**Notebook computer for office staff who travel**

**Who and why**
- Consultants, sales staff and teachers want one machine for desk, train and meeting room, with no separate drives to carry.

**Goals**
- Closed: at most 330 x 265 x 40 mm, feet included. At most 2.5 kg with battery.
- Screen of 12 inches or more, 1024 x 768.
- Letter keys at the standard 19 mm pitch; pointing without a mouse.
- 2 hours of office work on battery.
- The lid stays where it is left, up to 130 degrees, and lasts 20,000 openings.
- Shut, it stays shut in a bag and opens with a thumb push of 6 N or less.
- Battery changed by hand; disk and memory with a screwdriver.

**Must fit**
- 2.5 inch disk, 100 x 69.85 x 9.5 mm; slim optical drive, 129 x 128 x 12.7 mm.
- Type II PC Card; monitor, network, two USB and three 3.5 mm audio plugs.
- Our 19 V, 3.16 A adapter, 5.5 x 2.5 mm plug.
- The agreed processor, which gives off 12 W.

**Conditions**
- Indoors, 5 to 35 °C, dry.
- Jolts of 10 g in a bag; a palm pressing 100 N on the middle of the shut lid must not harm the screen.
- IEC 60950 safety, EN 55022 class B emissions.

**Volume and cost**
- 100,000 a year.
- Works cost up to 900 euros, of which 80 for case, hinges and other mechanical parts made to our drawings.

**Making**
- We assemble and test. Suppliers cover the usual electronics trades: machining, extrusion, sheet metal, forging, plastics, rubber, casting, springs, circuit boards, finishing and catalogue parts.

**Design reasoning**

**What has to lie under the keys**

The fixed items set the plan. Screen, two drives, keyboard and cells come to about 1.12 kg (430 + 200 + 99 + 130 + 264 g), which leaves 1.38 kg for everything else. Seventeen 16.5 mm function keys and the 19 mm rows make the keyboard 280 mm wide, and a 13.3 inch panel is 282 mm. One width of 298 mm serves both.

The optical drive is the awkward one. In front of the keyboard there are only 75 to 92 mm of depth, and the drive needs 128, so it goes under the keys, at the right rear. The base is then a plain sum: floor 1.5, drive 12.7, play 0.3, the keyboard support with its beads 3.06, keyboard 5.44, together 23.0 mm.

I would like a main board across the full width, but the memory hangs below the board behind a door, so the board's top is 6.8 mm up. A drive on top of it would rise by 5.3 mm and take the closed machine from 38.2 to 43.5 mm, over the limit. So the board stops beside the drive, with only a 7 mm stub behind it. The disk lies left front, the battery right front, and the space between them takes touchpad, buttons and audio board.

For the battery I compare round cells with flat ones. The pack is 92.6 mm wide inside, which takes five 18 mm cells side by side, and their 65 mm length is more than the 62.6 mm there. Eight flat cells in two stacks of four do fit: four in series and two in parallel give 14.8 V and 3.6 Ah, or 53 Wh. The stacks are 17.6 mm high. Pouch cells may grow by 10% with age, and squeezed ones can catch fire, so the room is 1.1 x 17.6 = 19.4 mm high. A pack flush with the underside would have 18.8, enough for 7%. So its floor stands 0.6 mm below the underside, between the 2 mm feet, and its cover's front ribs sit in pockets of the tray's wall, clear of the cells. The 10%, and the glue between the cells, must still be checked with their maker.

**Two metal skins, one plastic deck**

A palm on the shut lid decides its skin. PC-ABS has about a thirtieth of aluminium's stiffness, so it would need 3.1 times the thickness: 4.6 mm against 1.5, and some 90 g more. I die-cast the lid shell. The lower case is cast too, because it takes the hinge torque and earths the boards through its bosses.

Magnesium would save about 0.19 kg on the two skins (211 cm³ at 0.9 g/cm³). The mass target is met without it, and it costs more once its corrosion treatment is counted, so the 80 euros decide for aluminium A380. At this volume the dies pay; they ask for 3 degrees of draft, even walls, and tapping afterwards.

The deck, middle cover, bezel and battery shell are moulded in PC-ABS V0, mostly 1.5 mm thick. I put the base's seam only 4 mm up. Ports and bays then become notches in the deck's skirt, which the mould forms without slides; only the vents need two. Ten M2.5 screws from below close the base into brass inserts. The keyboard rests on an embossed 0.76 mm aluminium plate, which a brass standoff props and earths.

**A lid that stays put**

The lid weighs about 0.77 kg with its centre 114 mm from the axis: 0.86 N m when level, 0.43 a side. A stack of clamped washers could be adjusted, but it adds parts and a setting job on 200,000 hinges. I use a C45 steel strip curled 290 degrees round a 4 mm hardened shaft, with the curl 0.1 mm tighter than the shaft. Fitting alone bends the strip to about 210,000 x 0.38 x (1/2.33 - 1/2.38) = 720 MPa, so it is hardened after curling. It is wound to tighten as the lid shuts. I estimate 0.66 N m shutting and 0.43 N m opening, both to be tested.

The shaft's square neck sits in a steel post screwed straight to the lower case. On a foot 8 mm wide, 0.66 N m pulls the two M2.5 screws with about 165 N together, which I don't want in plastic. A pin in each shaft stops the lid at 180 degrees. The display cables run along the hinge axis through a tower on the middle cover, so that they twist instead of folding. The lamp's inverter sits in the lid, and nothing above 5 V crosses the hinge.

The latch is an acetal slider in the front edge. Its hook reaches 2.5 mm under the deck and moves 5 mm, so it clears by 2.5. A 10 g jolt on the lid puts about 38 N on the hook, since the hinges carry the other half. In its 4 x 2 mm stem that gives about 32 MPa, half of what acetal bears. But the hook's inner corner is drawn sharp, which can double the stress, so it needs a radius.

**Getting the heat out**

Without a fan, some 29 W in the base would have to leave through the top alone when it stands on a desk or lap: 29 / (10 x 0.071) = 41 K above the room, too hot for hands. So a 45 mm blower draws air through the left wall and drives it through folded fins and out at the rear. The processor's pad costs 12 x 0.0012 / (6 x 0.000484) = 5 K. A nickel-plated aluminium plate and a flat heat pipe carry the heat to the fins.

**Making and putting together**

Flat parts are stamped in dies, small sliding parts are moulded in acetal, and hinge shafts are headed and ground. Keyboard, touchpad, panel, inverter, drives, cells, fan, sockets and screws are bought.

The lower case takes the bay release, main board, fan, audio board with its panel and the battery contacts, then the cooler. The deck, already fitted with touchpad, buttons and keyboard support, is screwed on from below, and the keyboard goes in. The finished display lies behind the base while its cables are plugged in; the middle cover, whose tower is open below, snaps over them. Then the hinges are screwed down and capped. Drives, memory door, battery and feet come last.

**Against the brief**

- Closed size: met, 298.2 x 238.2 x 38.2 mm (limit 330 x 265 x 40) over side covers, latch ribs, the lid's raised middle and feet.
- Mass: met by calculation, about 2.25 kg of 2.5.
- Screen and keys: met, 13.3 inches and 1024 x 768; 19 mm letter pitch; touchpad built in.
- Battery: 53 Wh lasts 2 hours up to 26 W. I estimate 34 W for the machine's own parts at full load, before the converters' losses, so the target relies on office work drawing less; that load must be added up part by part before release, and measured. With those losses, a card and both USB ports at their most it draws about 47 W and lasts 1.1 hours.
- Adapter: the inlet's opening suits the plug, and 47 W is within its 60. That leaves only 13 W for charging, so firmware must hold the charger back.
- Lid angle: by estimate the hinges hold 1.5 times the lid's moment, both when nearly shut and at 130 degrees. That margin is gone if the curl is only 0.1 / 1.5 = 0.07 mm tighter than the shaft, so its tolerance must be settled with the maker. Towards flat the margin falls to nothing and the stop pins carry the lid. The price is a lid that is stiff to shut, and a torque that can't be adjusted. The 20,000 openings are to be tested.
- Latch: about 4.1 N at full travel, by estimate, against 6 N; not shown, as the spring's coils and free length aren't in the model yet. They must be fixed and the push worked out. Staying shut in the bag and the 10 g jolts are to be tested.
- Palm on the lid: not shown, to be tested, and my main doubt. The shell has no ribs over the panel. It gives about 0.034 mm per newton, so a flat one, 1 mm off the panel's back, would lean on it from about 30 N. At 100 N it gives 3.4 mm, so the shell is raised by 3 mm over the panel, which leaves 4 mm. Only along the panel's edges does the gap narrow to 1 mm. That is within 16 mm of the lid's walls, where the shell gives about 3.4 x sin(90° x 16 / 118) = 0.7 mm. These sums hold all four edges still, but the cushions stand only at front and rear. The sides can sink 0.7 mm to the deck, and 3.4 + 0.7 is more than 4, as 0.7 + 0.7 is more than the 1 mm at the panel's edges, so they need cushions too.
- Service: met. The battery comes out by pinching two latches; the memory door has two screws, and the disk two in the case and two in its tray.
- Drives, card and plugs: there is room for all. The disk socket's hand must be checked against its standard before the first boards.
- Heat at 35 °C: to be tested, once the blower's flow and the temperatures are worked out.
- Safety and emissions: to be tested. The audio panel and buttons close the shell round powered boards, where plain ABS could feed a fire, so both are moulded in the deck's PC-ABS V0.
- Cost: not costed; quotes must be compared with the 900 and 80 euros before dies are ordered. Aluminium skins, unadjusted hinges and a deck mould with few slides serve it.

I accept some smaller weaknesses: loose spacers under the heat plate and tapped holes that run through the floor. I don't accept bare air between the cells and their protection board: they are only 0.6 mm apart, and a jolt could short them. So a 0.25 mm polycarbonate sheet, slotted for the cells' tabs, is glued to the board. The main board still needs its large chips' pins checked against data sheets, its bus tracks matched in length, the 3.3 V converter tried, and firmware written.

**Cells that can burn, a screen that can crack**

Two answers hold up the release most: the cell maker's word on the swelling and the glue, and a test of the shut lid, once changed, with 100 N on its middle. The other open points above hold it up too.

design.py (build123d, millimetres) builds the pieces and their assembly, and ends with product, the parts list, where each made piece names the folder of its shop programs. Its other words: bodies: what moves as one, the first standing still; joins: how the copies of a body hold; joints: a tree, each at 0 in the pose drawn; after: joints that move first; holds_by: the pair that keeps a setting, or hand, or load; stops: copies that meet at the end of a range; followers: pushed along until they touch; springs: their two ends; cables: drawn only; order: each copy with the way it comes from, and how far; show: about six seconds of the product at work; comes_out: pulls right out; limbs: a latch, tab or flap that bends as part of its piece; yearly: how many are made in a year; spec: the ratings, loads, sizes and flows of such a product; aside: pushed off its place meanwhile. Part 1 of 2:

FILE: design.py
import math
from functools import cache
from itertools import accumulate

from build123d import *


# Base: z counts from the underside of the lower case
WIDTH, DEPTH, BOW = 298, 238, 6  # the front edge bows out in the middle
SIDE, REAR = WIDTH / 2, DEPTH / 2
FOOT_H, SEAM, DECK = 2, 4, 23
WALL, FLOOR, LID_WALL = 1.5, 1.5, 1.5  # walls of the mouldings, the lower case and the lid shell
CEILING = DECK - WALL
EDGE_R, END_R, PALM_R = 3, 3.5, 6
LEAST_DRAFT, DRAFT, SKIRT_DRAFT, CAST_DRAFT = 0.6, 1, 2, 3
FEET = [(x, y) for x in (-140, 140) for y in (-92, 100)]
CASE_SCREWS = [(-140, -107), (140, -107), (-60, -111.5), (60, -111.5), (142, -46), (31, -33), (-143.8, 51), (-126.5, 112), (30, 112), (126.5, 112)]
HEAD_SEAT, PAD_TOP = 2.3, 3.7  # under the case screws
INTAKES, EXHAUSTS, VENT_Z = [60 + 5 * k for k in range(8)], [-119 + 4.8 * k for k in range(8)], 6.5  # slots in the left and the rear wall
PALM_RIBS = range(-130, -40, 20)  # under the left palm rest

# Keyboard, 84 keys
KEY, KEY_H, KEYS_X, KEYS_Y = 19, 2.6, 140, -26
CURSOR_X, CURSOR_Y, CURSOR_PITCH, TOP_ROW = 87, -37, 15, 12
KEY_ROWS = [[24, KEY, KEY, KEY, 95, 17, 17, 17], [43, *[KEY] * 10, 47], [33, *[KEY] * 11, 38], [24, *[KEY] * 12, 28], [*[KEY] * 13, 33]]
KEYS_REAR = KEYS_Y + 5 * KEY + TOP_ROW
WELL_X, WELL_REAR, BACKPLATE = KEYS_X + 1, 105, 0.4
KEY_TABS = [(x, KEYS_Y - 1) for x in (-110, -30, 20)]
KEY_SCREW, STANDOFF = (13.5, 87), 10  # holds the keyboard's rear edge, and props and earths its support
SUPPORT_T, SUPPORT_HOLE = 0.76, 2.6
SUPPORT_OUTLINE = [(-146.8, -29), (-75, -29), (-75, -35), (24, -35), (24, -29), (38, -29), (38, -38.5), (146.8, -38.5), (146.8, 83), (19, 83), (19, 92), (8, 92), (8, 83),
                   (-146.8, 83), (-146.8, 56), (-139, 56), (-139, 46), (-146.8, 46)]
SUPPORT_SCREWS = [(x, y) for x in (-144.3, 144.3) for y in (-18, 76)] + [(-70, -32), (50, -32)]
SUPPORT_WINDOW = (-20, -12, 60, 14)  # to reach the sockets of keyboard and buttons
BEADS, BEAD_L, BEAD_W, BEAD_H = [(80, -13), (80, 73)], 100, 3, 2.3  # stiffen the support, and guide the top of the drive
KEY_POST, RIM_POSTS = (-20, 28), [(-120, -28.3), (-85, -28.3)]  # prop the support and the palm rest's rear rim
COVER_Y, COVER_CATCH, COVER_HOOK = 94.5, 16.1, 8  # middle of the cover's strip, its catches
COVER_RESTS = [(x, WELL_REAR + 0.5) for x in (-125, 14, 50, 125)]
SPEAKERS = [(-100, COVER_Y), (100, COVER_Y)]
POWER, POWER_ARM = (-3, 91), 26

# Touchpad, buttons and front
PAD_X, PAD_Y, PAD_W, PAD_D, PAD_Z = -7, -58.5, 60, 45, 21.6
BUTTON_Y, BUTTON_X, BUTTON_W, BUTTON_D, BUTTON_TOP = -97.5, 21.5, 17, 10.5, 23.3
ROCKER_W, ROCKER_D, ROCKER_WAIST, ROCKER_ARM, ROCKER_BAR = 11, 24, 7, 8, 11
BUTTONS = [(PAD_X + s * BUTTON_X, BUTTON_Y) for s in (-1, 1)]
SWITCHES = BUTTONS + [(PAD_X, BUTTON_Y + s * ROCKER_ARM) for s in (-1, 1)]
FRAME_Z, FRAME_T, FRAME_Y = 16.7, 1.2, -84  # the buttons' frame and the root of its arms
FRAME_SCREWS = [(PAD_X + x, y) for x in (-35, 35) for y in (-106, -87)]
SWITCH_H, SWITCH_PLAY, SWITCH_TRAVEL = 4.3, 0.25, 0.25  # tactile switch 6 x 6
BUTTON_BOARD_TOP, BUTTON_BOARD_T = FRAME_Z - SWITCH_PLAY - SWITCH_H, 1.6
MIC, LEDGE = (-30, -111.5), 20.6
PANEL_W, PANEL_Z0, PANEL_Z1, PANEL_T = 102, 2.5, 13.5, 2
JACKS, JACK_Y, JACK_Z = (-28, -14, 0), -116.7, 7.5  # 3.5 mm jacks
JACK_TAGS, JACK_PEGS = [(2.3, 3.2), (2.3, 10.2), (-2.3, 11.3), (-2.3, 4.8)], [(0, 1.6), (0, 8.6)]
LENS_X, LENS_W, LENS_H, LENS_Y = 30.5, 25, 6, -117.9

# Boards and what they carry
BOARD_T, MAIN_Z, AUDIO_Z = 1.2, 5.6, 3.8
MAIN_TOP = MAIN_Z + BOARD_T
SUPPORT_Z = MAIN_TOP + STANDOFF
WELL_Z = SUPPORT_Z + SUPPORT_T
MAIN_OUTLINE = [(-146, -26), (-44.5, -26), (-44.5, -91), (-20, -91), (-20, -28), (18.5, -28), (18.5, 108.5), (25.5, 108.5), (25.5, 116), (-80, 116), (-80, 46), (-146, 46)]  # only a stub behind the drive
MAIN_SCREWS = [(-141, 41), (-50, -21), (-32, -86), (13, -23), (22, 112.3)]
MAIN_RESTS = [(-141, -23), (-64, 113), (-11.3, 113)]  # under the card cage and the ports
AUDIO_OUTLINE = [(-40, -116.4), (32, -116.4), (32, -92.5), (22, -92.5), (22, -66), (-18.5, -66), (-18.5, -92.5), (-40, -92.5)]
BUTTON_OUTLINE = [(PAD_X - 38.5, -110), (16, -110), (16, -113.5), (PAD_X + 38.5, -113.5), (PAD_X + 38.5, -70), (PAD_X - 38.5, -70)]
AUDIO_SCREWS = [(-36, -99), (12, -111), (12, -70)]
LID_SENSOR, MAGNET, MAGNET_D, MAGNET_H, MAGNET_Z = (23, -110.5), (27.5, -112), 6, 5, 1.1  # the shut lid's magnet gives 6 mT at a Hall switch that trips at 3
PORTS = {"monitor": (-64, 31.5, 13), "network": (-38.3, 16.5, 13.6), "usb 1": (-20, 14.5, 7.5), "usb 2": (-2.6, 14.5, 7.5), "power": (12.8, 9.8, 11.5)}  # x, width, height: DE-15, RJ45, USB-A, 5.5 x 2.5 barrel
SOCKETS = {"battery": (-11, -22.5), "keyboard": (-27, -10.5), "buttons": (-46.5, -8), "display": (-17, 93.5), "inverter": (-17, 87.8), "audio board": (-38, -22.5), "fan": (-88, 41.6),
           "left speaker": (-75.5, 99), "right speaker": (-67.5, 99), "from audio": (-8, -71.5), "microphone": (12, -84), "from buttons": (PAD_X - 12, -75.5), "touchpad": (PAD_X + 12, -75.5)}
SOCKET_MOUTH, SOCKET_H = 4.4, 6.3  # a JST SH plug in its upright socket
CPU, CPU_H, THERMAL_PAD = (-52, 68), 3.8, 1.2  # the pad as squeezed from 1.5
SINK_SCREWS = [(CPU[0] + x, CPU[1] + y) for x in (-21, 21) for y in (-21, 21)]
SINK_Z, SINK_T = MAIN_TOP + CPU_H + THERMAL_PAD, 1.52
SINK_OUTLINE = [(-78, 42), (-26, 42), (-26, 94), (-82, 94), (-82, 116), (-122, 116), (-122, 92), (-100, 92), (-78, 70)]
FINS_X, FINS_Y, FIN_T, FIN_PITCH, FIN_H, FIN_L, FIN_COUNT = -121, 98, 0.2, 1.5, 9.5, 17, 26
FAN, FAN_S, FAN_H = (-104, 74.5), 45, 10
FAN_EARS = [(-19, -19), (19, -19)]
FAN_SCREWS = [(FAN[0] + x, FAN[1] + y) for x, y in FAN_EARS]
CARD_Y, CARD_W, CARD_H, EJECT_Y = 3.5, 54.2, 5.1, 35  # Type II PC Card, 85.6 x 54 x 5
MEMORY, DOOR_W, DOOR_D, DOOR_T = (-96, 8), 90, 48, 0.61  # SO-DIMM, 67.6 wide
DOOR_SCREWS = [(MEMORY[0] + x, MEMORY[1]) for x in (-41.5, 41.5)]

# Drives and battery
DRIVE_Y, DRIVE_W, DRIVE_L, DRIVE_H = 43.5, 128, 129, 12.7  # slim optical drive
DRIVE_FACE = SIDE - 0.2
DRIVE_REAR, DRIVE_FRONT = DRIVE_FACE - DRIVE_L, DRIVE_Y - DRIVE_W / 2
DRIVE_SOCKET, DRIVE_GRIP = (18.5, 46), 143  # 50 ways at 0.8 under the board's edge; the finger groove
RELEASE, RELEASE_TRAVEL, RELEASE_BOLT, RELEASE_TOP = (118, DRIVE_FRONT), 3, 2, 3.6  # slider in the underside that frees the drive
RELEASE_SCREW, RELEASE_SPRING = (RELEASE[0] + 9, RELEASE[1] - 9.5), (RELEASE[0] - 10, RELEASE[1] - 2.5)
DISK_X, DISK_Y, DISK_L, DISK_W, DISK_H = -97, -66, 100, 69.85, 9.5  # SFF-8201 2.5 inch disk
DISK_HOLES = [(DISK_X + DISK_L / 2 - x, DISK_Y + y) for x in (14, 90.6) for y in (-30.86, 30.86)]
DISK_END = DISK_X + DISK_L / 2
DISK_SOCKET, DISK_PINS_Z = (DISK_END, DISK_Y + 3.8), 4  # its 44 pins at 2 mm lie off its middle, 4 above its underside
TRAY_Z, TRAY_T, TRAY_W, DISK_SEAT = 2.5, 1.2, 72, 0.7  # the screws go at most 3 into the disk, as its standard asks
PACK, PACK_W, PACK_D, PACK_H, PACK_WALL, PACK_SINK = (86.5, -73), 95, 65, 20, 1.2, 0.6  # its floor stands below the underside, which leaves the cells 10% to swell
PACK_FLOOR, SHEET_T = PACK_WALL - PACK_SINK, 0.25  # the sheet insulates the cells from their board
PACK_RIBS = [(s * 39.5, 1.15 - PACK_D / 2) for s in (-1, 1)]  # at the front of its cover, in pockets of the tray's wall
PACK_KEY, PACK_BARB, PACK_LEDGE, FINGER_W, FINGER_L, FINGER_H = 4, 1.1, 1.4, 15, 8, 6.5  # cut corners let it in one way only; a finger well lies at each latch
PACK_ARM, PACK_HOOK, PACK_GATE, CELL_W, CELL_D, CELL_T = 50.4, 30, -13, 45, 58, 4.4
CONTACTS, CONTACT_W = (PACK[0], PACK[1] + PACK_D / 2 + 4.5), 17  # blades that the pack slides onto
CONTACT_SCREWS = [(CONTACTS[0] + x, CONTACTS[1]) for x in (-12, 12)]
LOWER_TAPS = {MAIN_Z: MAIN_SCREWS + SINK_SCREWS + CONTACT_SCREWS + [KEY_SCREW], AUDIO_Z: AUDIO_SCREWS + FAN_SCREWS + DOOR_SCREWS + [RELEASE_SCREW]}  # M2, by the height of their bosses

# Lid: z counts from the face of the bezel, y as in the base when it is shut
LID_T, LID_GAP, LID_OPEN, LID_FLAT = 9.5, 0.7, 15, 180
LID_SEAM, LID_BOSS = LID_T / 2, 2.8
AXIS_Y, AXIS_Z = 112.5, DECK + LID_GAP + LID_SEAM
LID_REAR, CORNER_X, CORNER_Y = AXIS_Y + 4.7, 129.5, AXIS_Y - 7.2
LCD_Y, LCD_W, LCD_D, LCD_T, LCD_Z = -2.5, 282, 211, 5.4, 1.6  # 13.3 inch panel
LID_TOP, FIELD_W, FIELD_D, FIELD_R = LID_T + 3, 280, 209, 8  # the shell is raised over the panel, to keep a palm's push off it
RAIL_T, RAIL_L, RAIL_W, RAIL_H, RAIL_HOLE = 0.38, 200, 4.9, 4.8, 3
RAIL_ENDS, RAIL_SIDES, RAIL_SIDE_Z = (-95, 95), (-85, 85), 2.75
RAIL_SCREWS = [(s * (LCD_W / 2 + RAIL_HOLE), LCD_Y + y) for s in (-1, 1) for y in RAIL_ENDS]
BEZEL_SCREWS = [(x, -112) for x in (-72, -36, 36, 72)] + [(-98, 108.5), (98, 108.5)]  # the inner pair takes the pull of the latch
SIDE_SNAPS, REAR_SNAPS, SNAP_W, SNAP_BARB = (-105.7, -38, 0, 38, 74), (-65, 10, 55), 5, 0.4  # hooks of the bezel
GROOVE_Z, GROOVE_W, GROOVE_D, GROOVE_L, GROOVE_DEPTH = 5.6, 1.2, 6, 4, 0.55  # where they catch in the shell
INVERTER, INVERTER_EARS = (44, 108.5), (-44, 44)
INVERTER_SCREWS = [(INVERTER[0] + x, INVERTER[1]) for x in INVERTER_EARS]
LID_TAP, LID_DRILL, WAFER_H = 4.3, 5, 0.7
TOWER_X, TOWER_L, TOWER_W, TOWER_WALL, CABLE_WAY = -21, 17, 10, 1.3, 5.4  # on the middle cover: it leads the display cables along the axis
BADGE_Y, BADGE_W, BADGE_D, BADGE_T, BADGE_SINK = -83, 75, 10, 0.46, 0.5
STRIP_Y, STRIP_L, SLOT_H = -70, 42, 5
LATCH_SLOT, LATCH_TRAVEL, LATCH_Y, LATCH_END = 30, 5, -114.5, -16
CATCH_X, HOOK_W, HOOK_BARB, HOOK_PLAY = 8, 4, 3, 0.4  # the hook
SPRING_D, SPRING_WIRE, SPRING_L = 4, 0.4, 14

# Friction hinges
SHAFT_D, SHAFT_L, SHAFT_SQUARE, SHAFT_HEAD, SHAFT_HEAD_H = 4, 26, 4.2, 7, 1.2
SHAFT_NECK = SHAFT_SQUARE + 0.06  # ground, and pressed into the broached post
LEAF_X, LEAF_W, LEAF_L, LEAF_T, LEAF_BEND, LEAF_WRAP = 116.5, 22, 9.3, 0.76, 1.2, 290
LEAF_R, LEAF_HOLES = SHAFT_D / 2 - 0.05, [(-7, -6.6), (7, -6.6)]  # the greased curl tightens as the lid shuts: 0.66 N m shutting, 0.43 opening; the level lid needs 0.43 a side
STOP_D, STOP_L, STOP_REACH, STOP_GAP = 2, 4, 2.8, 2.3  # a pin in the shaft runs in a gap of the curl: it keeps the lid in place sideways, and stops it when flat
LEAF_SCREWS = [(s * LEAF_X + x, AXIS_Y + y) for s in (-1, 1) for x, y in LEAF_HOLES]
LID_TAPS = BEZEL_SCREWS + RAIL_SCREWS + LEAF_SCREWS + INVERTER_SCREWS  # M2
POST_X, POST_W, POST_T, POST_FOOT, POST_BEND, POST_HOLES = 131.4, 8, 1.9, 14.6, 1.6, (5.9, 11.4)
POST_H, POST_BORE = AXIS_Z - PAD_TOP, 2.9
POST_SCREWS = [(s * (POST_X + x), AXIS_Y) for s in (-1, 1) for x in POST_HOLES]
CAP_X, CAP_L, CAP_W, CAP_WALL = 130.2, 17, 11, 1.1

CUT, COMMON = Mode.SUBTRACT, Mode.INTERSECT
LOW = (Align.CENTER, Align.CENTER, Align.MIN)
HERE = [(0, 0)]


def prism(shape, z0, z1, draft=0, places=HERE):
    """A sketch drawn from level z0 to level z1 at each place; it narrows on the way by the draft."""
    with BuildPart() as part:
        with BuildSketch():
            with Locations(*places):
                add(shape)
        extrude(amount=abs(z1 - z0), taper=draft)
    return Pos(0, 0, z0) * (part.part if z1 > z0 else part.part.mirror(Plane.XY))


def rounds(places, d, z0, z1, draft=0):
    with BuildSketch() as shape:
        Circle(d / 2)
    return prism(shape.sketch, z0, z1, draft, places)


def pads(places, w, d, z0, z1, r=0, draft=0):
    with BuildSketch() as shape:
        SlotOverall(w, d) if 2 * r == d else RectangleRounded(w, d, r) if r else Rectangle(w, d)
    return prism(shape.sketch, z0, z1, draft, places)


def polygon(points, r=0, grow=0):
    with BuildSketch() as shape:
        Polygon(*points, align=None)
        if grow:
            offset(amount=grow, kind=Kind.INTERSECTION)
        if r:
            fillet(shape.vertices(), r)
    return shape.sketch


def notch(plane, at, width, z0, z1, reach):
    """An opening through the wall on that plane, from the rim at z0 to z1, with draft on its sides."""
    flare = abs(z1 - z0) * math.tan(math.radians(DRAFT))
    with BuildPart() as part:
        with BuildSketch(plane):
            with Locations((at, (z0 + z1) / 2)):
                Trapezoid(width + 2 * flare, abs(z1 - z0), 90 - DRAFT, rotation=0 if z1 > z0 else 180)
        extrude(amount=reach, both=True)
    return part.part


def slot(plane, at, length, height, reach):
    """A round-ended opening across the seam of the lid."""
    with BuildPart() as part:
        with BuildSketch(plane):
            with Locations((at, LID_SEAM)):
                SlotOverall(length, height) if length > height else Circle(height / 2)
        extrude(amount=reach, both=True)
    return part.part


def snap_hook(profile, width):
    """A hook of that side view, rooted at its first point; it narrows toward its tip."""
    root, tip = profile[0][1], max((z for _, z in profile), key=lambda z: abs(z - profile[0][1]))
    with BuildPart() as hook:
        with BuildSketch(Plane.XZ):
            Polygon(*profile, align=None)
        extrude(amount=width, both=True)
        add(pads(HERE, 2 * WIDTH, width, root, tip, 0, LEAST_DRAFT), mode=COMMON)
    return hook.part


def bead(z):
    """An embossed rib whose flat lies at level z."""
    return pads(BEADS, BEAD_L, BEAD_W, z, z + BEAD_H, BEAD_W / 2, -45)


LEFT_WALL, RIGHT_WALL, FRONT_WALL, REAR_WALL = Plane.YZ.offset(-SIDE), Plane.YZ.offset(SIDE), Plane.XZ.offset(REAR), Plane.XZ.offset(-REAR)
FLIP, HANDS = Rot(180, 0, 0), (Rot(0, 0, 180), Rot(0, 0, 0))  # left, right
SNAPS = [Pos(0, y) * hand * Pos(SIDE - WALL, 0) for y in SIDE_SNAPS for hand in HANDS] + [Pos(x, LID_REAR - WALL) * Rot(0, 0, 90) for x in REAR_SNAPS]  # x points into the wall
COVER_SNAPS = [Pos(0, COVER_Y) * hand * Pos(WELL_X, 0) for hand in HANDS] + [Pos(0, WELL_REAR) * Rot(0, 0, 90)]


def outline(inset=0, rear=REAR):
    """Base and lid seen from above."""
    x, front = SIDE - inset, inset - REAR
    with BuildSketch() as shape:
        with BuildLine():
            Bezier((-x, front + BOW), (0, front - BOW), (x, front + BOW))
            Polyline((x, front + BOW), (x, rear - inset), (-x, rear - inset), (-x, front + BOW))
        make_face()
    return shape.sketch


@cache
def hull(seam, face, front_r=END_R, rear=REAR, draft=CAST_DRAFT, inset=0):
    """One half of base or lid as a solid, from its seam to its face; with an inset, the room inside it."""
    with BuildPart() as part:
        add(prism(outline(inset, rear), 0, abs(face - seam) - inset, draft))
        fillet(part.edges().group_by(Axis.Z)[-1].sort_by(Axis.Y)[0], front_r - inset)
        fillet(part.edges().group_by(Axis.Z)[-1].sort_by(Axis.Y)[-1], END_R - inset)
        fillet([e for e in part.edges() if abs(e.center().X) > SIDE - 5 and e.center().Z > 0.1], EDGE_R - inset)
    return Pos(0, 0, seam) * (part.part if face > seam else part.part.mirror(Plane.XY))


def upper_hull(inset=0):
    return hull(SEAM, DECK, PALM_R, draft=SKIRT_DRAFT, inset=inset)


def lid_hull(face, inset=0):
    """A half of the lid, its rear edge cut back for the hinge caps and the cable tower."""
    corners = [(s * (CORNER_X + 20), CORNER_Y + 20) for s in (-1, 1)]
    with BuildPart() as part:
        add(hull(LID_SEAM, face, rear=LID_REAR, inset=inset))
        add(pads(corners, 40.5 + 2 * inset, 40.5 + 2 * inset, face, LID_SEAM, 1 + inset, CAST_DRAFT), mode=CUT)
        add(pads([(TOWER_X, CORNER_Y + 20)], TOWER_L + 1.5 + 2 * inset, 40.5 + 2 * inset, face, LID_SEAM, 1 + inset, CAST_DRAFT), mode=CUT)
    return part.part


def lid_openings():
    """What is cut across the lid's seam: latch slot, side covers, hinge shafts and display cables."""
    return [slot(FRONT_WALL, 0, LATCH_SLOT, SLOT_H, 3), *[slot(wall, STRIP_Y, STRIP_L, SLOT_H, 2.5) for wall in (LEFT_WALL, RIGHT_WALL)],
            *[slot(Plane.YZ.offset(x), AXIS_Y, 0, d, 2.5) for x, d in ((-CORNER_X, SHAFT_D + 0.6), (CORNER_X, SHAFT_D + 0.6), (TOWER_X + TOWER_L / 2 + 1, CABLE_WAY))]]


def well(grow=0, rear=WELL_REAR):
    """The opening for the keyboard and the middle cover."""
    return polygon([(-WELL_X, KEYS_Y - 1), (CURSOR_X - 1, KEYS_Y - 1), (CURSOR_X - 1, CURSOR_Y - 1), (WELL_X, CURSOR_Y - 1), (WELL_X, rear), (-WELL_X, rear)], 1, grow)


def button_shape(grow=0):
    with BuildSketch() as shape:
        RectangleRounded(BUTTON_W + 2 * grow, BUTTON_D + 2 * grow, 4.5 + grow)
    return shape.sketch


def rocker_shape(grow=0):
    waist_r = 26
    with BuildSketch() as shape:
        Rectangle(ROCKER_W + 4, ROCKER_D + 2 * grow)
        with GridLocations(ROCKER_WAIST + 2 * waist_r, 0, 2, 1):
            Circle(waist_r - grow, mode=CUT)
        fillet(shape.vertices(), 2 + grow)
    return shape.sketch


def pack_shape(grow=0, latches=False):
    """The battery seen from above, with or without room for its latches."""
    x, y, reach, half = PACK_W / 2, PACK_D / 2, PACK_ARM + PACK_LEDGE + 0.1, PACK_HOOK / 2 + 0.1
    right = [(x, -y), *([(x, -half), (reach, -half), (reach, half), (x, half)] if latches else []), (x, y - PACK_KEY), (x - PACK_KEY, y)]
    return polygon(right + [(-u, v) for u, v in reversed(right)], 1 if latches else 2 + grow, grow)


def pack_sides(reach):
    return [(PACK[0] + s * (PACK_ARM + reach), PACK[1]) for s in (-1, 1)]

def underside_recesses():
    """Room for screw heads, the memory door with its nail notch, and fingers at the battery."""
    return [rounds(CASE_SCREWS, 6.2, 0, HEAD_SEAT, CAST_DRAFT), rounds(DISK_HOLES[:2], 6, 0, DISK_SEAT, CAST_DRAFT), pads([MEMORY], DOOR_W + 0.6, DOOR_D + 0.6, 0, DOOR_T, 3.3),
            pads([(MEMORY[0], MEMORY[1] - DOOR_D / 2 - 1)], 12, 7, 0, 1.4, 2), pads(pack_sides(FINGER_L / 2 - 1.5), FINGER_L + 3, FINGER_W, 0, FINGER_H, 2, CAST_DRAFT)]

def make_lower_case(tapped=True):
    floor = FLOOR - 0.1
    with BuildPart() as case:
        add(hull(SEAM, 0))
        add(hull(SEAM, 0, inset=FLOOR), mode=CUT)
        add(rounds(CASE_SCREWS, 8.8, floor, PAD_TOP, CAST_DRAFT))
        add(pads([(s * (POST_X + POST_FOOT / 2 + 0.5), AXIS_Y) for s in (-1, 1)], POST_FOOT + 1, POST_W + 0.6, floor, PAD_TOP, 3, CAST_DRAFT))
        add(rounds(DISK_HOLES[:2], 8.6, floor, TRAY_Z, CAST_DRAFT))
        add(pads([MEMORY], DOOR_W + 3.2, DOOR_D + 3.2, floor, FLOOR + DOOR_T, 4.6, CAST_DRAFT))
        add(pads([(MEMORY[0], MEMORY[1] - DOOR_D / 2 - 2)], 15, 8, floor, 2.9, 2, CAST_DRAFT))
        add(pads(pack_sides(5.7), FINGER_L, FINGER_W + 3.6, floor, FINGER_H + FLOOR, 1, CAST_DRAFT))  # hoods over the finger wells
        for top, places in LOWER_TAPS.items():
            add(rounds(places, 5, floor, top, CAST_DRAFT))
        add(rounds(MAIN_RESTS, 3.5, floor, MAIN_Z, CAST_DRAFT))
        add(rounds([KEY_POST], 4, floor, SUPPORT_Z, CAST_DRAFT))
        add(pads(RIM_POSTS, 12, 2.9, floor, SUPPORT_Z, 1.2, CAST_DRAFT))
        add(pads([(DISK_X, DISK_Y + s * 26.4) for s in (-1, 1)], DISK_L - 6, 3.6, floor, TRAY_Z, 0, 45))  # rails under the disk tray
        add(pads([(DISK_X - 2, DISK_Y + s * (TRAY_W / 2 + 1.3)) for s in (-1, 1)], 70, 2, floor, 5, 0.9, CAST_DRAFT))  # beside it
        add(pads([(DISK_END - 3.3, DISK_Y + s * 26.4) for s in (-1, 1)], 2, 8, floor, TRAY_Z + 0.9, 0.5, CAST_DRAFT))  # its stops
        add(pads([(62, DRIVE_Y + s * (DRIVE_W / 2 + 1.1)) for s in (-1, 1)], 80, 1.6, floor, SEAM, 0.5, CAST_DRAFT))  # guides of the drive
        add(pads([(DRIVE_REAR - 1, DRIVE_Y + s * 50) for s in (-1, 1)], 2, 10, floor, SEAM, 0.5, CAST_DRAFT))  # its stops
        add(pads([(RELEASE[0] + x, RELEASE[1] - 12) for x in (-6.55, 14.55)], 1.7, 11, floor, RELEASE_TOP, 0.5, CAST_DRAFT))  # guides of its release
        add(pads([(RELEASE_SPRING[0] - 0.3, RELEASE_SPRING[1] - SPRING_L - 0.75)], 5.4, 1.7, floor, 6, 0.5, CAST_DRAFT))  # seat of the release's spring
        add(pads([(s * (PANEL_W / 2 + 1), -114) for s in (-1, 1)], 3, 1.8, floor, 7, 0.6, CAST_DRAFT))  # behind the audio panel
        add(pads([(-31, REAR - 2.05)], 100, 1.9, floor, SEAM, 0, CAST_DRAFT))
        add(pads([(-31, REAR - 2.25)], 99, 1.2, SEAM, MAIN_Z - 0.2, 0, CAST_DRAFT))  # lip behind the webs between the ports
        for x, width, _ in PORTS.values():  # sills, which also locate the upper case
            add(pads([(x, REAR - 1.1)], width - 0.4, 2.2, SEAM, MAIN_TOP - 0.3, 0, CAST_DRAFT))
        add(pads([(FLOOR / 2 - SIDE, CARD_Y + 3.5)], FLOOR, CARD_W + 7.6, SEAM, MAIN_TOP - 0.3, 0, CAST_DRAFT))
        add(underside_recesses(), mode=CUT)
        add(rounds(CASE_SCREWS, 3.3, 0, PAD_TOP), mode=CUT)
        add(rounds(DISK_HOLES[:2], 3.4, 0, TRAY_Z), mode=CUT)
        add(pads([(RELEASE[0], RELEASE[1] - 8 - RELEASE_TRAVEL / 2)], 8.4, 7.4 + RELEASE_TRAVEL, 0, FLOOR, 1), mode=CUT)
        add(pads([MEMORY], DOOR_W - 14, DOOR_D - 4, 0, SEAM, 2), mode=CUT)
        add(prism(pack_shape(0.2), 0, SEAM, places=[PACK]), mode=CUT)
        add(pads([PACK], 2 * PACK_ARM + 0.3, PACK_HOOK + 1, 0, SEAM, 0.5), mode=CUT)
        add(pads([(SIDE, DRIVE_Y)], 2 * (SIDE - DRIVE_GRIP + 5), 30, 0, SEAM, 4), mode=CUT)  # bares the drive's finger groove
        add(notch(RIGHT_WALL, DRIVE_Y, DRIVE_W + 0.6, SEAM, 0, 3.6), mode=CUT)
        add(notch(LEFT_WALL, DISK_Y, TRAY_W + 0.6, SEAM, 0, 3.6), mode=CUT)
        add(notch(FRONT_WALL, 0, PANEL_W + 0.4, SEAM, PANEL_Z0, 3.5), mode=CUT)
        if tapped:
            add([rounds(POST_SCREWS, 2.5, 0, PAD_TOP), *[rounds(places, 2, 0, top) for top, places in LOWER_TAPS.items()]], mode=CUT)
    return case.part


def deck_recesses():
    """The keyboard well and the bed of the touchpad."""
    return [prism(well(0.1), DECK, WELL_Z, DRAFT), pads([(PAD_X, PAD_Y)], PAD_W + 0.8, PAD_D + 0.8, DECK, PAD_Z, 1.4, 8)]


def cable_tower(inset=0):
    with BuildPart() as tower:
        add(pads([(TOWER_X, AXIS_Y)], TOWER_L - 2 * inset, TOWER_W - 2 * inset, DECK, AXIS_Z + LID_SEAM - inset, 0, DRAFT))
        fillet(tower.edges().filter_by(Axis.X).group_by(Axis.Z)[-1], 2.5 - inset)
    return tower.part


def make_upper_case():
    root = CEILING + 0.1
    with BuildPart() as case:
        add(upper_hull())
        add(upper_hull(WALL), mode=CUT)
        add(prism(well(1.4, WELL_REAR - 3), root, WELL_Z, DRAFT))
        add(pads([(PAD_X, PAD_Y)], PAD_W + 3, PAD_D + 3, root, PAD_Z - 1.3, 2.5))
        add(rounds(CASE_SCREWS, 6.3, root, PAD_TOP, LEAST_DRAFT))
        add(pads([(2.5 - SIDE, CASE_SCREWS[6][1])], 3, 5.2, root, SEAM + 0.3, 0, LEAST_DRAFT) & upper_hull(0.5))  # ties the left boss to the wall
        add(rounds(FRAME_SCREWS, 5.4, root, FRAME_Z + FRAME_T, DRAFT))
        add(rounds(SUPPORT_SCREWS, 5.8, CEILING - 0.5, WELL_Z, DRAFT))
        add(rounds(SUPPORT_SCREWS, 5.8, CEILING - 0.5, root))
        add(pads([MIC, (CATCH_X + 1, LATCH_Y + 1.5)], 7, 6, root, LEDGE, 2))  # seat of the microphone, catch of the latch
        add(pads([(x, -72) for x in PALM_RIBS], 1, 88, root, WELL_Z, 0, LEAST_DRAFT) & upper_hull(0.5))
        for y, end in ((DISK_Y - 33, DISK_END - 1), (DISK_Y + 33, -78)):  # deep ribs guide the top of the disk
            add(pads([((end - SIDE) / 2, y)], SIDE + end, 1.2, root, TRAY_Z + TRAY_T + DISK_H + 0.3, 0, LEAST_DRAFT) & upper_hull(0.5))
        with BuildPart():  # the battery's bay: its walls guide the pack and prop the right palm rest
            add(prism(pack_shape(1.55, True), root, FLOOR + 0.05, LEAST_DRAFT, [PACK]))
            add(prism(pack_shape(0.4, True), FLOOR, root, LEAST_DRAFT, [PACK]), mode=CUT)
            add([notch(Plane.YZ.offset(x), PACK[1], FINGER_W + 4, FLOOR, FINGER_H + FLOOR + 0.3, 2) for x, _ in pack_sides(2.5)], mode=CUT)
            add(notch(Plane.XZ.offset(-PACK[1] - PACK_D / 2), PACK[0], CONTACT_W + 0.6, FLOOR, 15.8, 2), mode=CUT)
            add(notch(Plane.XZ.offset(-PACK[1] - PACK_D / 2), PACK[0] + PACK_GATE, 9, FLOOR, root, 2), mode=CUT)  # clears the gate mark on the pack's cover
        add(deck_recesses(), mode=CUT)
        add([place * pads([(0.65, 0)], 1.3, 12, root if k == 2 else WELL_Z, COVER_CATCH, 0) for k, place in enumerate(COVER_SNAPS)])  # catches of the middle cover
        add(pads(COVER_RESTS, 8, 4, CEILING, CEILING - 1.2))  # its rests
        add(pads(KEY_TABS, 11, 4, WELL_Z, WELL_Z + BACKPLATE + 0.2), mode=CUT)
        add(rounds(CASE_SCREWS, 3.5, PAD_TOP, PAD_TOP + 4), mode=CUT)  # seats of the inserts
        add(rounds(CASE_SCREWS, 3.3, PAD_TOP + 4, CEILING - 0.5, LEAST_DRAFT), mode=CUT)
        add(rounds(FRAME_SCREWS, 3, FRAME_Z + FRAME_T, root), mode=CUT)
        add(rounds(SUPPORT_SCREWS, 3, WELL_Z, CEILING), mode=CUT)
        add(pads([(PAD_X, PAD_Y)], 24, 14, PAD_Z, FRAME_Z, 2), mode=CUT)  # for the touchpad's cable
        add(prism(button_shape(0.4), DECK, LEDGE, places=BUTTONS), mode=CUT)
        add(prism(rocker_shape(0.5), DECK, LEDGE, places=[(PAD_X, BUTTON_Y)]), mode=CUT)
        add(pads([MIC], 4, 1.6, DECK, LEDGE, 0.8), mode=CUT)
        add(pads([(CATCH_X - 5, LATCH_Y + 1)], 10, 3.2, DECK, LEDGE - 1, 0.4), mode=CUT)
        add(pads([(TOWER_X, WELL_REAR)], TOWER_L - 2 * TOWER_WALL, 20, DECK, LEDGE, 1), mode=CUT)  # the display cables are laid in from the well
        add(pads([(s * (POST_X + POST_FOOT / 2), AXIS_Y) for s in (-1, 1)], POST_FOOT + 0.5, POST_W + 0.5, DECK, WELL_Z, 0.6), mode=CUT)
        add(notch(FRONT_WALL, 0, PANEL_W + 0.4, SEAM, PANEL_Z1 + 0.2, 3.5), mode=CUT)
        add(notch(RIGHT_WALL, DRIVE_Y, DRIVE_W + 0.6, SEAM, FLOOR + DRIVE_H + 0.3, 3), mode=CUT)
        add(notch(LEFT_WALL, DISK_Y, TRAY_W + 0.6, SEAM, TRAY_Z + TRAY_T + DISK_H + 0.6, 3), mode=CUT)
        add(notch(LEFT_WALL, CARD_Y + 3.5, CARD_W + 8, SEAM, MAIN_TOP + 6, 3), mode=CUT)
        add(notch(LEFT_WALL, EJECT_Y - 1, 8.2, MAIN_TOP, MAIN_TOP + 9, 3), mode=CUT)  # room for a finger tip at the ejector
        add(pads([(-SIDE, y) for y in INTAKES], 5, 2.4, VENT_Z, 16), mode=CUT)
        add(pads([(x, REAR) for x in EXHAUSTS], 3, 5, VENT_Z, SINK_Z + 1), mode=CUT)
        add([notch(REAR_WALL, x, width, SEAM, MAIN_TOP + height, 3) for x, width, height in PORTS.values()], mode=CUT)
    return case.part


def make_middle_cover():
    half, front, catch = WELL_X - 0.2, KEYS_REAR + 1.1, COVER_CATCH
    with BuildPart() as cover:
        add(pads([(0, (front + WELL_REAR - 0.2) / 2)], 2 * half, WELL_REAR - 0.2 - front, CEILING, DECK, 1))
        add(pads([(0, front + 0.65)], 2 * half - 6, 1.3, CEILING, WELL_Z + BACKPLATE, 0, DRAFT))  # holds the keyboard down
        hook = snap_hook([(-1.4, CEILING), (-1.25, catch - 1.6), (-0.2, catch - 1.6), (0.45, catch - 0.75), (0.45, catch - 0.6), (-0.15, catch + 0.15), (-0.2, CEILING)], COVER_HOOK)
        add([place * hook for place in COVER_SNAPS])  # sloped barbs let go when the cover is prised up
        add(pads([(half - 6, WELL_REAR)], 7, 3, CEILING, DECK, 1), mode=CUT)  # notch to prise it
        add([cable_tower(), pads([(TOWER_X, AXIS_Y - TOWER_W / 2 + TOWER_WALL - 2.5)], TOWER_L - 2 * TOWER_WALL - 0.4, 5, CEILING, DECK)])
        add([cable_tower(TOWER_WALL), notch(Plane.YZ.offset(TOWER_X + TOWER_L / 2 - 1), AXIS_Y, CABLE_WAY, DECK, AXIS_Z + 2.2, 1.5)], mode=CUT)
        add(pads([(x + 3.5 * k, y) for x, y in SPEAKERS for k in range(-4, 5)], 1.5, 13, CEILING, DECK, 0.7), mode=CUT)
        with BuildSketch(Plane.XY.offset(DECK)):  # the power button is a tongue
            with Locations((POWER[0] + POWER_ARM, POWER[1])):
                RectangleRounded(2 * POWER_ARM + 10, 10, 1.5)
                RectangleRounded(2 * POWER_ARM + 7.6, 7.6, 1, mode=CUT)
                Rectangle(2 * POWER_ARM, 12, align=(Align.MIN, Align.CENTER), mode=CUT)
        extrude(amount=-WALL, mode=CUT)
        add(rounds([POWER], 2.4, CEILING, MAIN_TOP + SWITCH_H + SWITCH_PLAY, DRAFT))
    return cover.part


def make_keyboard_support():
    with BuildPart() as plate:
        add(prism(polygon(SUPPORT_OUTLINE, 2), 0, SUPPORT_T))
        add(bead(-BEAD_H))
        add(bead(SUPPORT_T - BEAD_H), mode=CUT)
        add(rounds([*SUPPORT_SCREWS, KEY_SCREW], SUPPORT_HOLE, 0, SUPPORT_T), mode=CUT)
        add(pads([SUPPORT_WINDOW[:2]], *SUPPORT_WINDOW[2:], 0, SUPPORT_T, 3), mode=CUT)
    return plate.part


def make_button_plate():
    """Both click buttons and the scroll rocker, on spring arms in one frame."""
    top, (left, front), (right, _) = FRAME_Z + FRAME_T, FRAME_SCREWS[0], FRAME_SCREWS[-1]
    with BuildPart() as plate:
        add(pads([(PAD_X, FRAME_Y + 2)], right - left + 6, 4, FRAME_Z, top))
        add(pads([(x, (front - 3 + FRAME_Y + 4) / 2) for x in (left, right)], 6, FRAME_Y + 7 - front, FRAME_Z, top))
        add(pads([(x, FRAME_Y - 4.5) for x, _ in BUTTONS], 5, 9, FRAME_Z, top))  # spring arms
        add(pads([(PAD_X + x, FRAME_Y - 7.5) for x in (-ROCKER_BAR, ROCKER_BAR)], 2.6, 15, FRAME_Z, top))
        add(pads([(PAD_X, BUTTON_Y)], 2 * ROCKER_BAR, 1.1, FRAME_Z, top))  # torsion bar of the rocker
        add(prism(button_shape(), FRAME_Z, BUTTON_TOP, DRAFT, BUTTONS))
        add(prism(rocker_shape(), FRAME_Z, BUTTON_TOP, DRAFT, [(PAD_X, BUTTON_Y)]))
        fillet(plate.edges().group_by(Axis.Z)[-1], 1)
        add(prism(button_shape(-1.2), FRAME_Z, BUTTON_TOP - WALL, DRAFT, BUTTONS), mode=CUT)
        add(prism(rocker_shape(-1.2), FRAME_Z, BUTTON_TOP - WALL, DRAFT, [(PAD_X, BUTTON_Y)]), mode=CUT)
        add(rounds(SWITCHES, 2, BUTTON_TOP - WALL, FRAME_Z, DRAFT))  # plungers
        add(rounds([(PAD_X, BUTTON_Y)], 2.2, BUTTON_TOP - WALL, BUTTON_BOARD_TOP + 0.1, DRAFT))  # fulcrum: it takes a push on the rocker's middle
        add(rounds(FRAME_SCREWS, 5, FRAME_Z, BUTTON_BOARD_TOP, DRAFT))
        add(rounds(FRAME_SCREWS, 2.5, BUTTON_BOARD_TOP, top, DRAFT), mode=CUT)
    return plate.part


def make_audio_panel():
    with BuildPart() as panel:
        add(prism(outline() - outline(PANEL_T), PANEL_Z0, PANEL_Z1))
        add(pads([(0, -REAR)], PANEL_W, 20, PANEL_Z0, PANEL_Z1), mode=COMMON)
        with BuildPart() as flange:  # lies behind the wall of the case
            add(prism(outline(PANEL_T) - outline(PANEL_T + 1.1), SEAM + 0.3, PANEL_Z1 + 2))
            add(pads([(0, -REAR)], PANEL_W + 5, 20, 0, DECK), mode=COMMON)
            add(pads([(0, -REAR)], PANEL_W - 2.4, 20, 0, PANEL_Z1 - 1.2), mode=CUT)
        add(pads([(LENS_X, LENS_Y + 0.7)], LENS_W + 2, 1.4, SEAM, JACK_Z + 4.2))
        with BuildSketch(Plane.XZ.offset(-LENS_Y)):
            with Locations((LENS_X, JACK_Z)):
                RectangleRounded(LENS_W + 1, LENS_H + 1, 1.5)
        extrude(amount=PANEL_T, mode=CUT)
        with BuildSketch(FRONT_WALL):
            with Locations(*[(x, JACK_Z) for x in JACKS]):
                Circle(2.7)
            with Locations((LENS_X, JACK_Z)):
                RectangleRounded(LENS_W - 3, LENS_H - 2.5, 1)
        extrude(amount=-4, mode=CUT)
    return panel.part


def make_status_lens():
    with BuildPart() as lens:
        add(pads(HERE, LENS_W, LENS_H, 0, 1, 1))
        add(rounds([(9, 0)], 2.4, 0, 1), mode=CUT)
    return lens.part


def make_disk_tray():
    with BuildPart() as tray:
        add(pads([(DISK_X - 2.5, DISK_Y)], DISK_L - 4, TRAY_W, TRAY_Z, TRAY_Z + TRAY_T))
        chamfer(tray.edges().filter_by(Axis.Z).group_by(Axis.X)[-1], 2.5)
        add(pads([(0.95 - SIDE, DISK_Y)], 1.7, TRAY_W, TRAY_Z, TRAY_Z + TRAY_T + DISK_H + 0.3, 0, DRAFT))
        add(pads([(0.95 - SIDE, DISK_Y)], 1.7, TRAY_W, TRAY_Z, 0.5))
        add(pads([(DISK_X, DISK_Y)], DISK_L - 30, TRAY_W - 22, 0, SEAM, 5), mode=CUT)
        add(rounds(DISK_HOLES, 3.4, 0, SEAM), mode=CUT)
    return tray.part


def make_battery_tray():
    with BuildPart() as tray:
        add(prism(pack_shape(), PACK_H, -PACK_SINK, LEAST_DRAFT))
        add(prism(pack_shape(-PACK_WALL), PACK_H, PACK_FLOOR, LEAST_DRAFT), mode=CUT)
        add(pads([(0, -2.5)], 1.35, CELL_D + 1, PACK_FLOOR, PACK_H, 0, LEAST_DRAFT))  # between the cells: it takes a hand's weight off them
        add(pads(PACK_RIBS, 12.4, 1, PACK_H, PACK_H - 1.2), mode=CUT)  # pockets for the cover's front ribs
        add(notch(Plane.XZ.offset(-PACK_D / 2), 0, CONTACT_W + 0.4, PACK_H, 8.3, 2), mode=CUT)  # for the contacts
    return tray.part

def make_battery_cover():
    top, arm, catch = PACK_H + PACK_WALL, PACK_ARM, FLOOR + 0.05
    with BuildPart() as cover:
        add(prism(pack_shape(), PACK_H, top))
        add(pads(HERE, 2 * arm, PACK_HOOK, PACK_H, top))
        add(pads([(s * 15, PACK_D / 2 - 1.8) for s in (-1, 1)], 12, 1, PACK_H, PACK_H - 1))
        add(pads(PACK_RIBS, 12, 0.8, PACK_H, PACK_H - 1))  # both pairs locate it in the tray, one way round only
        add(pads([(0, PACK_D / 2)], CONTACT_W, 8.4, PACK_H, top), mode=CUT)
        leg = snap_hook([(arm - 1.8, PACK_H), (arm - 1.4, 0.2), (arm - 0.1, 0.2), (arm - 0.1, catch), (arm + 0.15, catch), (arm, PACK_H)], PACK_HOOK)
        barb = snap_hook([(arm - 1, catch + 5), (arm - 1, catch), (arm + PACK_BARB, catch), (arm + PACK_BARB, catch + 0.5), (arm, catch + 5)], 6)
        grip = pads([(arm, 0)], 2 * PACK_LEDGE, FINGER_W - 1.5, 0.2, catch)  # fingers pinch the latches and lift the pack by these ledges
        add([hand * part for hand in HANDS for part in (leg, grip, Pos(0, -11.5) * barb, Pos(0, 11.5) * barb)])
    return cover.part


def make_insulating_sheet():
    """It is glued to the protection board, and its slots go over the cells' tabs."""
    y = PACK[1] + CELL_D / 2 - 1.2 - SHEET_T / 2
    with BuildPart() as sheet:
        add(pads([(PACK[0], y)], 84, SHEET_T, PACK_FLOOR, PACK_H - 0.2))
        add(pads([(PACK[0] + s * CELL_W / 2, y) for s in (-1, 1)], 3, 1, PACK_FLOOR, 18.5), mode=CUT)
    return sheet.part


def make_bay_release():
    """Its origin lies on the drive's side, under the bolt."""
    screw, spring = ((x - RELEASE[0], y - RELEASE[1]) for x, y in (RELEASE_SCREW, RELEASE_SPRING))
    with BuildPart() as release:
        add(prism(polygon([(-5.5, -15), (13.5, -15), (13.5, -0.5), (4, -0.5), (-1, RELEASE_BOLT), (-4, RELEASE_BOLT), (-4, -0.5), (-5.5, -0.5)], 0.4), FLOOR, RELEASE_TOP))  # the drive pushes the bolt's ramp aside
        add(pads([(spring[0] + 1.5, spring[1] + 1)], 8, 2, FLOOR, 2 * RELEASE_TOP - FLOOR))
        with Locations(Location((*spring, RELEASE_TOP), (90, 0, 0))):
            Cylinder(1.4, 8, align=LOW)  # guides the spring
        add(pads([(0, -8)], 8, 7, FLOOR, 0.3, 0.8))  # thumb pad
        add(pads([(0, -8 + 2.5 * k) for k in (-1, 0, 1)], 6, 1, 0.3, -0.3))
        add(pads([(0, -8)], 5, 4, RELEASE_TOP, 2.1, 0.5), mode=CUT)
        with BuildSketch(Plane.XY.offset(FLOOR)):
            with Locations((screw[0], screw[1] + RELEASE_TRAVEL / 2)):
                SlotOverall(5 + RELEASE_TRAVEL, 5.3, rotation=90)
        extrude(amount=RELEASE_TOP, mode=CUT)
    return release.part


def make_memory_door():
    with BuildPart() as door:
        add(pads([MEMORY], DOOR_W, DOOR_D, 0, DOOR_T, 3))
        add(rounds(DOOR_SCREWS, 2.4, 0, DOOR_T), mode=CUT)
    return door.part


def make_heat_plate():
    with BuildPart() as plate:
        add(prism(polygon(SINK_OUTLINE, 2), 0, SINK_T))
        add(rounds(SINK_SCREWS, 2.4, 0, SINK_T), mode=CUT)
    return plate.part


def make_fin_pack():
    with BuildPart() as fins:
        add(pads([(k * FIN_PITCH, FIN_L / 2) for k in range(FIN_COUNT)], FIN_T, FIN_L, 0, FIN_H))
        for first, z in ((0, FIN_H - FIN_T), (1, 0)):
            add(pads([((k + 0.5) * FIN_PITCH, FIN_L / 2) for k in range(first, FIN_COUNT - 1, 2)], FIN_PITCH, FIN_L, z, z + FIN_T))
    return fins.part


def make_main_board():
    with BuildPart() as board:
        add(prism(polygon(MAIN_OUTLINE, 1), 0, BOARD_T))
        add(rounds([*MAIN_SCREWS, *SINK_SCREWS, KEY_SCREW], 2.4, 0, BOARD_T), mode=CUT)
        add(rounds([KEY_POST], 5, 0, BOARD_T), mode=CUT)
    return board.part


def make_audio_board():
    with BuildPart() as board:
        add(prism(polygon(AUDIO_OUTLINE, 1), 0, BOARD_T))
        add(rounds(AUDIO_SCREWS, 2.4, 0, BOARD_T), mode=CUT)
        add(rounds([(jack + x, JACK_Y + y) for jack in JACKS for x, y in JACK_TAGS], 1.6, 0, BOARD_T), mode=CUT)
        add(rounds([(jack + x, JACK_Y + y) for jack in JACKS for x, y in JACK_PEGS], 1.2, 0, BOARD_T), mode=CUT)
    return board.part


def make_button_board():
    with BuildPart() as board:
        add(prism(polygon(BUTTON_OUTLINE, 1), 0, BUTTON_BOARD_T))
        add(rounds(FRAME_SCREWS, 2.4, 0, BUTTON_BOARD_T), mode=CUT)
    return board.part


def make_lid_shell(machined=True):
    root, seat = LID_T - LID_WALL + 0.1, LATCH_END - SPRING_L
    with BuildPart() as shell:
        add(lid_hull(LID_T))
        add(pads([(0, LCD_Y)], FIELD_W, FIELD_D, LID_T - 0.1, LID_TOP, FIELD_R, 45))
        add(lid_hull(LID_T, LID_WALL), mode=CUT)
        add(pads([(0, LCD_Y)], FIELD_W - 1.3, FIELD_D - 1.3, LID_T - LID_WALL - 0.1, LID_TOP - LID_WALL, FIELD_R, 45), mode=CUT)
        add(pads([(0, BADGE_Y)], BADGE_W + 3, BADGE_D + 3, LID_TOP - LID_WALL + 0.1, LID_TOP - LID_WALL - BADGE_SINK, BADGE_D / 2 + 1.5, CAST_DRAFT))
        add(pads([(0, BADGE_Y)], BADGE_W + 0.6, BADGE_D + 0.6, LID_TOP, LID_TOP - BADGE_SINK, BADGE_D / 2 + 0.3, CAST_DRAFT), mode=CUT)
        add(rounds(LID_TAPS, 4.9, root, LID_BOSS, CAST_DRAFT))
        add(pads([(s * (LEAF_X - 3), AXIS_Y - 6.5) for s in (-1, 1)], 31, 1.8, root, 3.6, 0, CAST_DRAFT))  # ties the hinge bosses to each other and to the wall
        add(pads([((seat + 22) / 2, LATCH_Y + 4)], 24 - seat, 1.7, root, 2.5, 0, CAST_DRAFT))  # guide of the latch
        add(pads([(seat - 0.82, LATCH_Y + 1)], 1.8, 7, root, 2.5, 0, CAST_DRAFT))  # seat of its spring
        add(pads([(s * (SIDE - 3.4), STRIP_Y) for s in (-1, 1)], 1.6, 24, root, 4, 0, CAST_DRAFT))  # behind the side covers
        add(lid_openings(), mode=CUT)
        if machined:
            groove = pads(HERE, GROOVE_D + GROOVE_L, GROOVE_D, GROOVE_Z, GROOVE_Z + GROOVE_W, GROOVE_D / 2)
            add([place * Pos(GROOVE_DEPTH - GROOVE_D / 2, 0) * Rot(0, 0, 90) * groove for place in SNAPS], mode=CUT)
            add(rounds(LID_TAPS, 2, LID_BOSS, LID_BOSS + LID_TAP), mode=CUT)
            add(rounds(LID_TAPS, 1.6, LID_BOSS, LID_BOSS + LID_DRILL), mode=CUT)
    return shell.part


def make_bezel():
    with BuildPart() as bezel:
        add(lid_hull(0))
        add(lid_hull(0, WALL), mode=CUT)
        add(rounds(BEZEL_SCREWS, 7.6, WALL - 0.1, LID_BOSS, DRAFT))
        catch = GROOVE_Z + 0.05
        hook = snap_hook([(-1.3, WALL - 0.1), (0.2, WALL - 0.1), (0.2, LID_SEAM), (-0.15, LID_SEAM), (-0.15, catch), (SNAP_BARB, catch), (SNAP_BARB, catch + 0.3), (-0.2, catch + 1), (-1.15, catch + 1)], SNAP_W)
        add([place * hook for place in SNAPS])
        add(rounds(BEZEL_SCREWS, 5.4, 0, LCD_Z), mode=CUT)
        add(rounds(BEZEL_SCREWS, 2.6, 0, LID_BOSS), mode=CUT)
        add(rounds(LEAF_SCREWS + INVERTER_SCREWS, 4.8, WALL, 1.05), mode=CUT)  # room for screw heads
        add(rounds([MAGNET], MAGNET_D + 0.2, WALL + 0.5, MAGNET_Z), mode=CUT)
        add(pads([(0, LCD_Y)], 272.5, 205, WALL, 0, 1), mode=CUT)
        add(pads([(CATCH_X - 3.5, LATCH_Y + 1)], HOOK_W + HOOK_BARB + LATCH_TRAVEL + 0.8, 2.6, 0, 2.5), mode=CUT)
        add(lid_openings(), mode=CUT)
    return bezel.part


def make_latch():
    stem, under = CATCH_X - 0.5, LEDGE - HOOK_PLAY - DECK - LID_GAP
    with BuildPart() as latch:
        add(pads([(LATCH_END + 19, LATCH_Y + 0.1)], 38, 5.8, WALL + 0.2, LID_T - LID_WALL - 0.2))
        fillet(latch.edges().filter_by(Axis.X).group_by(Axis.Y)[0], 2.2)
        add(slot(Plane.XZ.offset(REAR - 1.5), LATCH_TRAVEL / 2, LATCH_SLOT - LATCH_TRAVEL, SLOT_H - 0.4, 1.2))  # thumb pad
        with Locations(*[(LATCH_TRAVEL / 2 + 4 * k, 0.5 - REAR, LID_SEAM) for k in range(-2, 3)]):
            Cylinder(0.7, SLOT_H - 1.6)
        with BuildSketch(Plane.XZ.offset(-LATCH_Y - 3)):
            with Locations((LATCH_END + 19, LID_SEAM)):
                Rectangle(35, 3.3)
        extrude(amount=4.8, taper=DRAFT, mode=CUT)
        with BuildSketch(Plane.XZ.offset(-LATCH_Y)):  # hook, with its lead-in
            Polygon((stem - HOOK_W, 2), (stem - HOOK_W, under - 4.5), (stem - 0.4, under - 4.5), (stem + HOOK_BARB, under - 0.5), (stem + HOOK_BARB, under), (stem, under), (stem, 2), align=None)
        extrude(amount=-2)
        with Locations(Location((LATCH_END, LATCH_Y, LID_SEAM), (0, -90, 0))):
            Cylinder(1.4, 8, align=LOW)  # guides the spring
    return latch.part


def make_latch_spring():
    with BuildPart() as spring:
        Cylinder(SPRING_D / 2, SPRING_L, align=LOW)
        Cylinder(SPRING_D / 2 - SPRING_WIRE, SPRING_L, align=LOW, mode=CUT)
    return spring.part


def make_side_cover():
    with BuildPart() as cover:
        add(slot(Plane.YZ.offset(SIDE - 1.2), 0, STRIP_L - 0.1, SLOT_H - 0.1, 1.3))
        add(slot(Plane.YZ.offset(SIDE - 2.05), 0, STRIP_L + 4, 3, 0.45))  # lips behind the wall
    return cover.part


def make_badge():
    with BuildPart() as badge:
        add(pads(HERE, BADGE_W, BADGE_D, 0, BADGE_T, BADGE_D / 2))
    return badge.part


def make_cushion():
    with BuildPart() as cushion:
        Cylinder(2.5, LID_GAP + LCD_Z - WAFER_H, align=LOW)
    return cushion.part


def make_panel_bracket():
    with BuildPart() as bracket:
        add(pads([(RAIL_W / 2, 0)], RAIL_W, RAIL_L, 0, RAIL_T))
        add(pads([(RAIL_T / 2, 0)], RAIL_T, RAIL_L, 0, RAIL_H))
        for corner, r in ((0, 2 * RAIL_T), (RAIL_T, RAIL_T)):
            fillet(bracket.edges().sort_by_distance((corner, 0, corner))[0], r)
        add(rounds([(RAIL_HOLE, y) for y in RAIL_ENDS], 2.3, 0, RAIL_T), mode=CUT)
        with Locations(*[Location((0, y, RAIL_SIDE_Z), (0, 90, 0)) for y in RAIL_SIDES]):
            Cylinder(1.15, 2, mode=CUT)
    return bracket.part


def make_hinge_leaf():
    """The axis of its curl is x: the flat bends up in front of the shaft, and curls back over it."""
    outer = LEAF_R + LEAF_T
    with BuildPart() as leaf:
        add(pads([(0, -(LEAF_L + LEAF_R) / 2)], LEAF_W, LEAF_L - LEAF_R, -outer, -LEAF_R))
        add(pads([(0, -LEAF_R - LEAF_T / 2)], LEAF_W, LEAF_T, -outer, 0))
        for corner, r in ((LEAF_R, LEAF_BEND + LEAF_T), (outer, LEAF_BEND)):
            fillet(leaf.edges().sort_by_distance((0, -corner, corner - outer - LEAF_R))[0], r)
        fillet(leaf.edges().filter_by(Axis.Z).group_by(Axis.Y)[0], 1)
        add(pads([(0, -LEAF_R)], STOP_GAP, 3 * LEAF_T, -STOP_D / 2, 0), mode=CUT)
        with BuildSketch():
            with Locations(*[(s * (LEAF_W + STOP_GAP) / 4, -LEAF_R - LEAF_T / 2) for s in (-1, 1)]):
                Rectangle((LEAF_W - STOP_GAP) / 2, LEAF_T)
        revolve(axis=-Axis.X, revolution_arc=LEAF_WRAP)
        add(rounds(LEAF_HOLES, 2.3, -outer, -LEAF_R), mode=CUT)
    return leaf.part
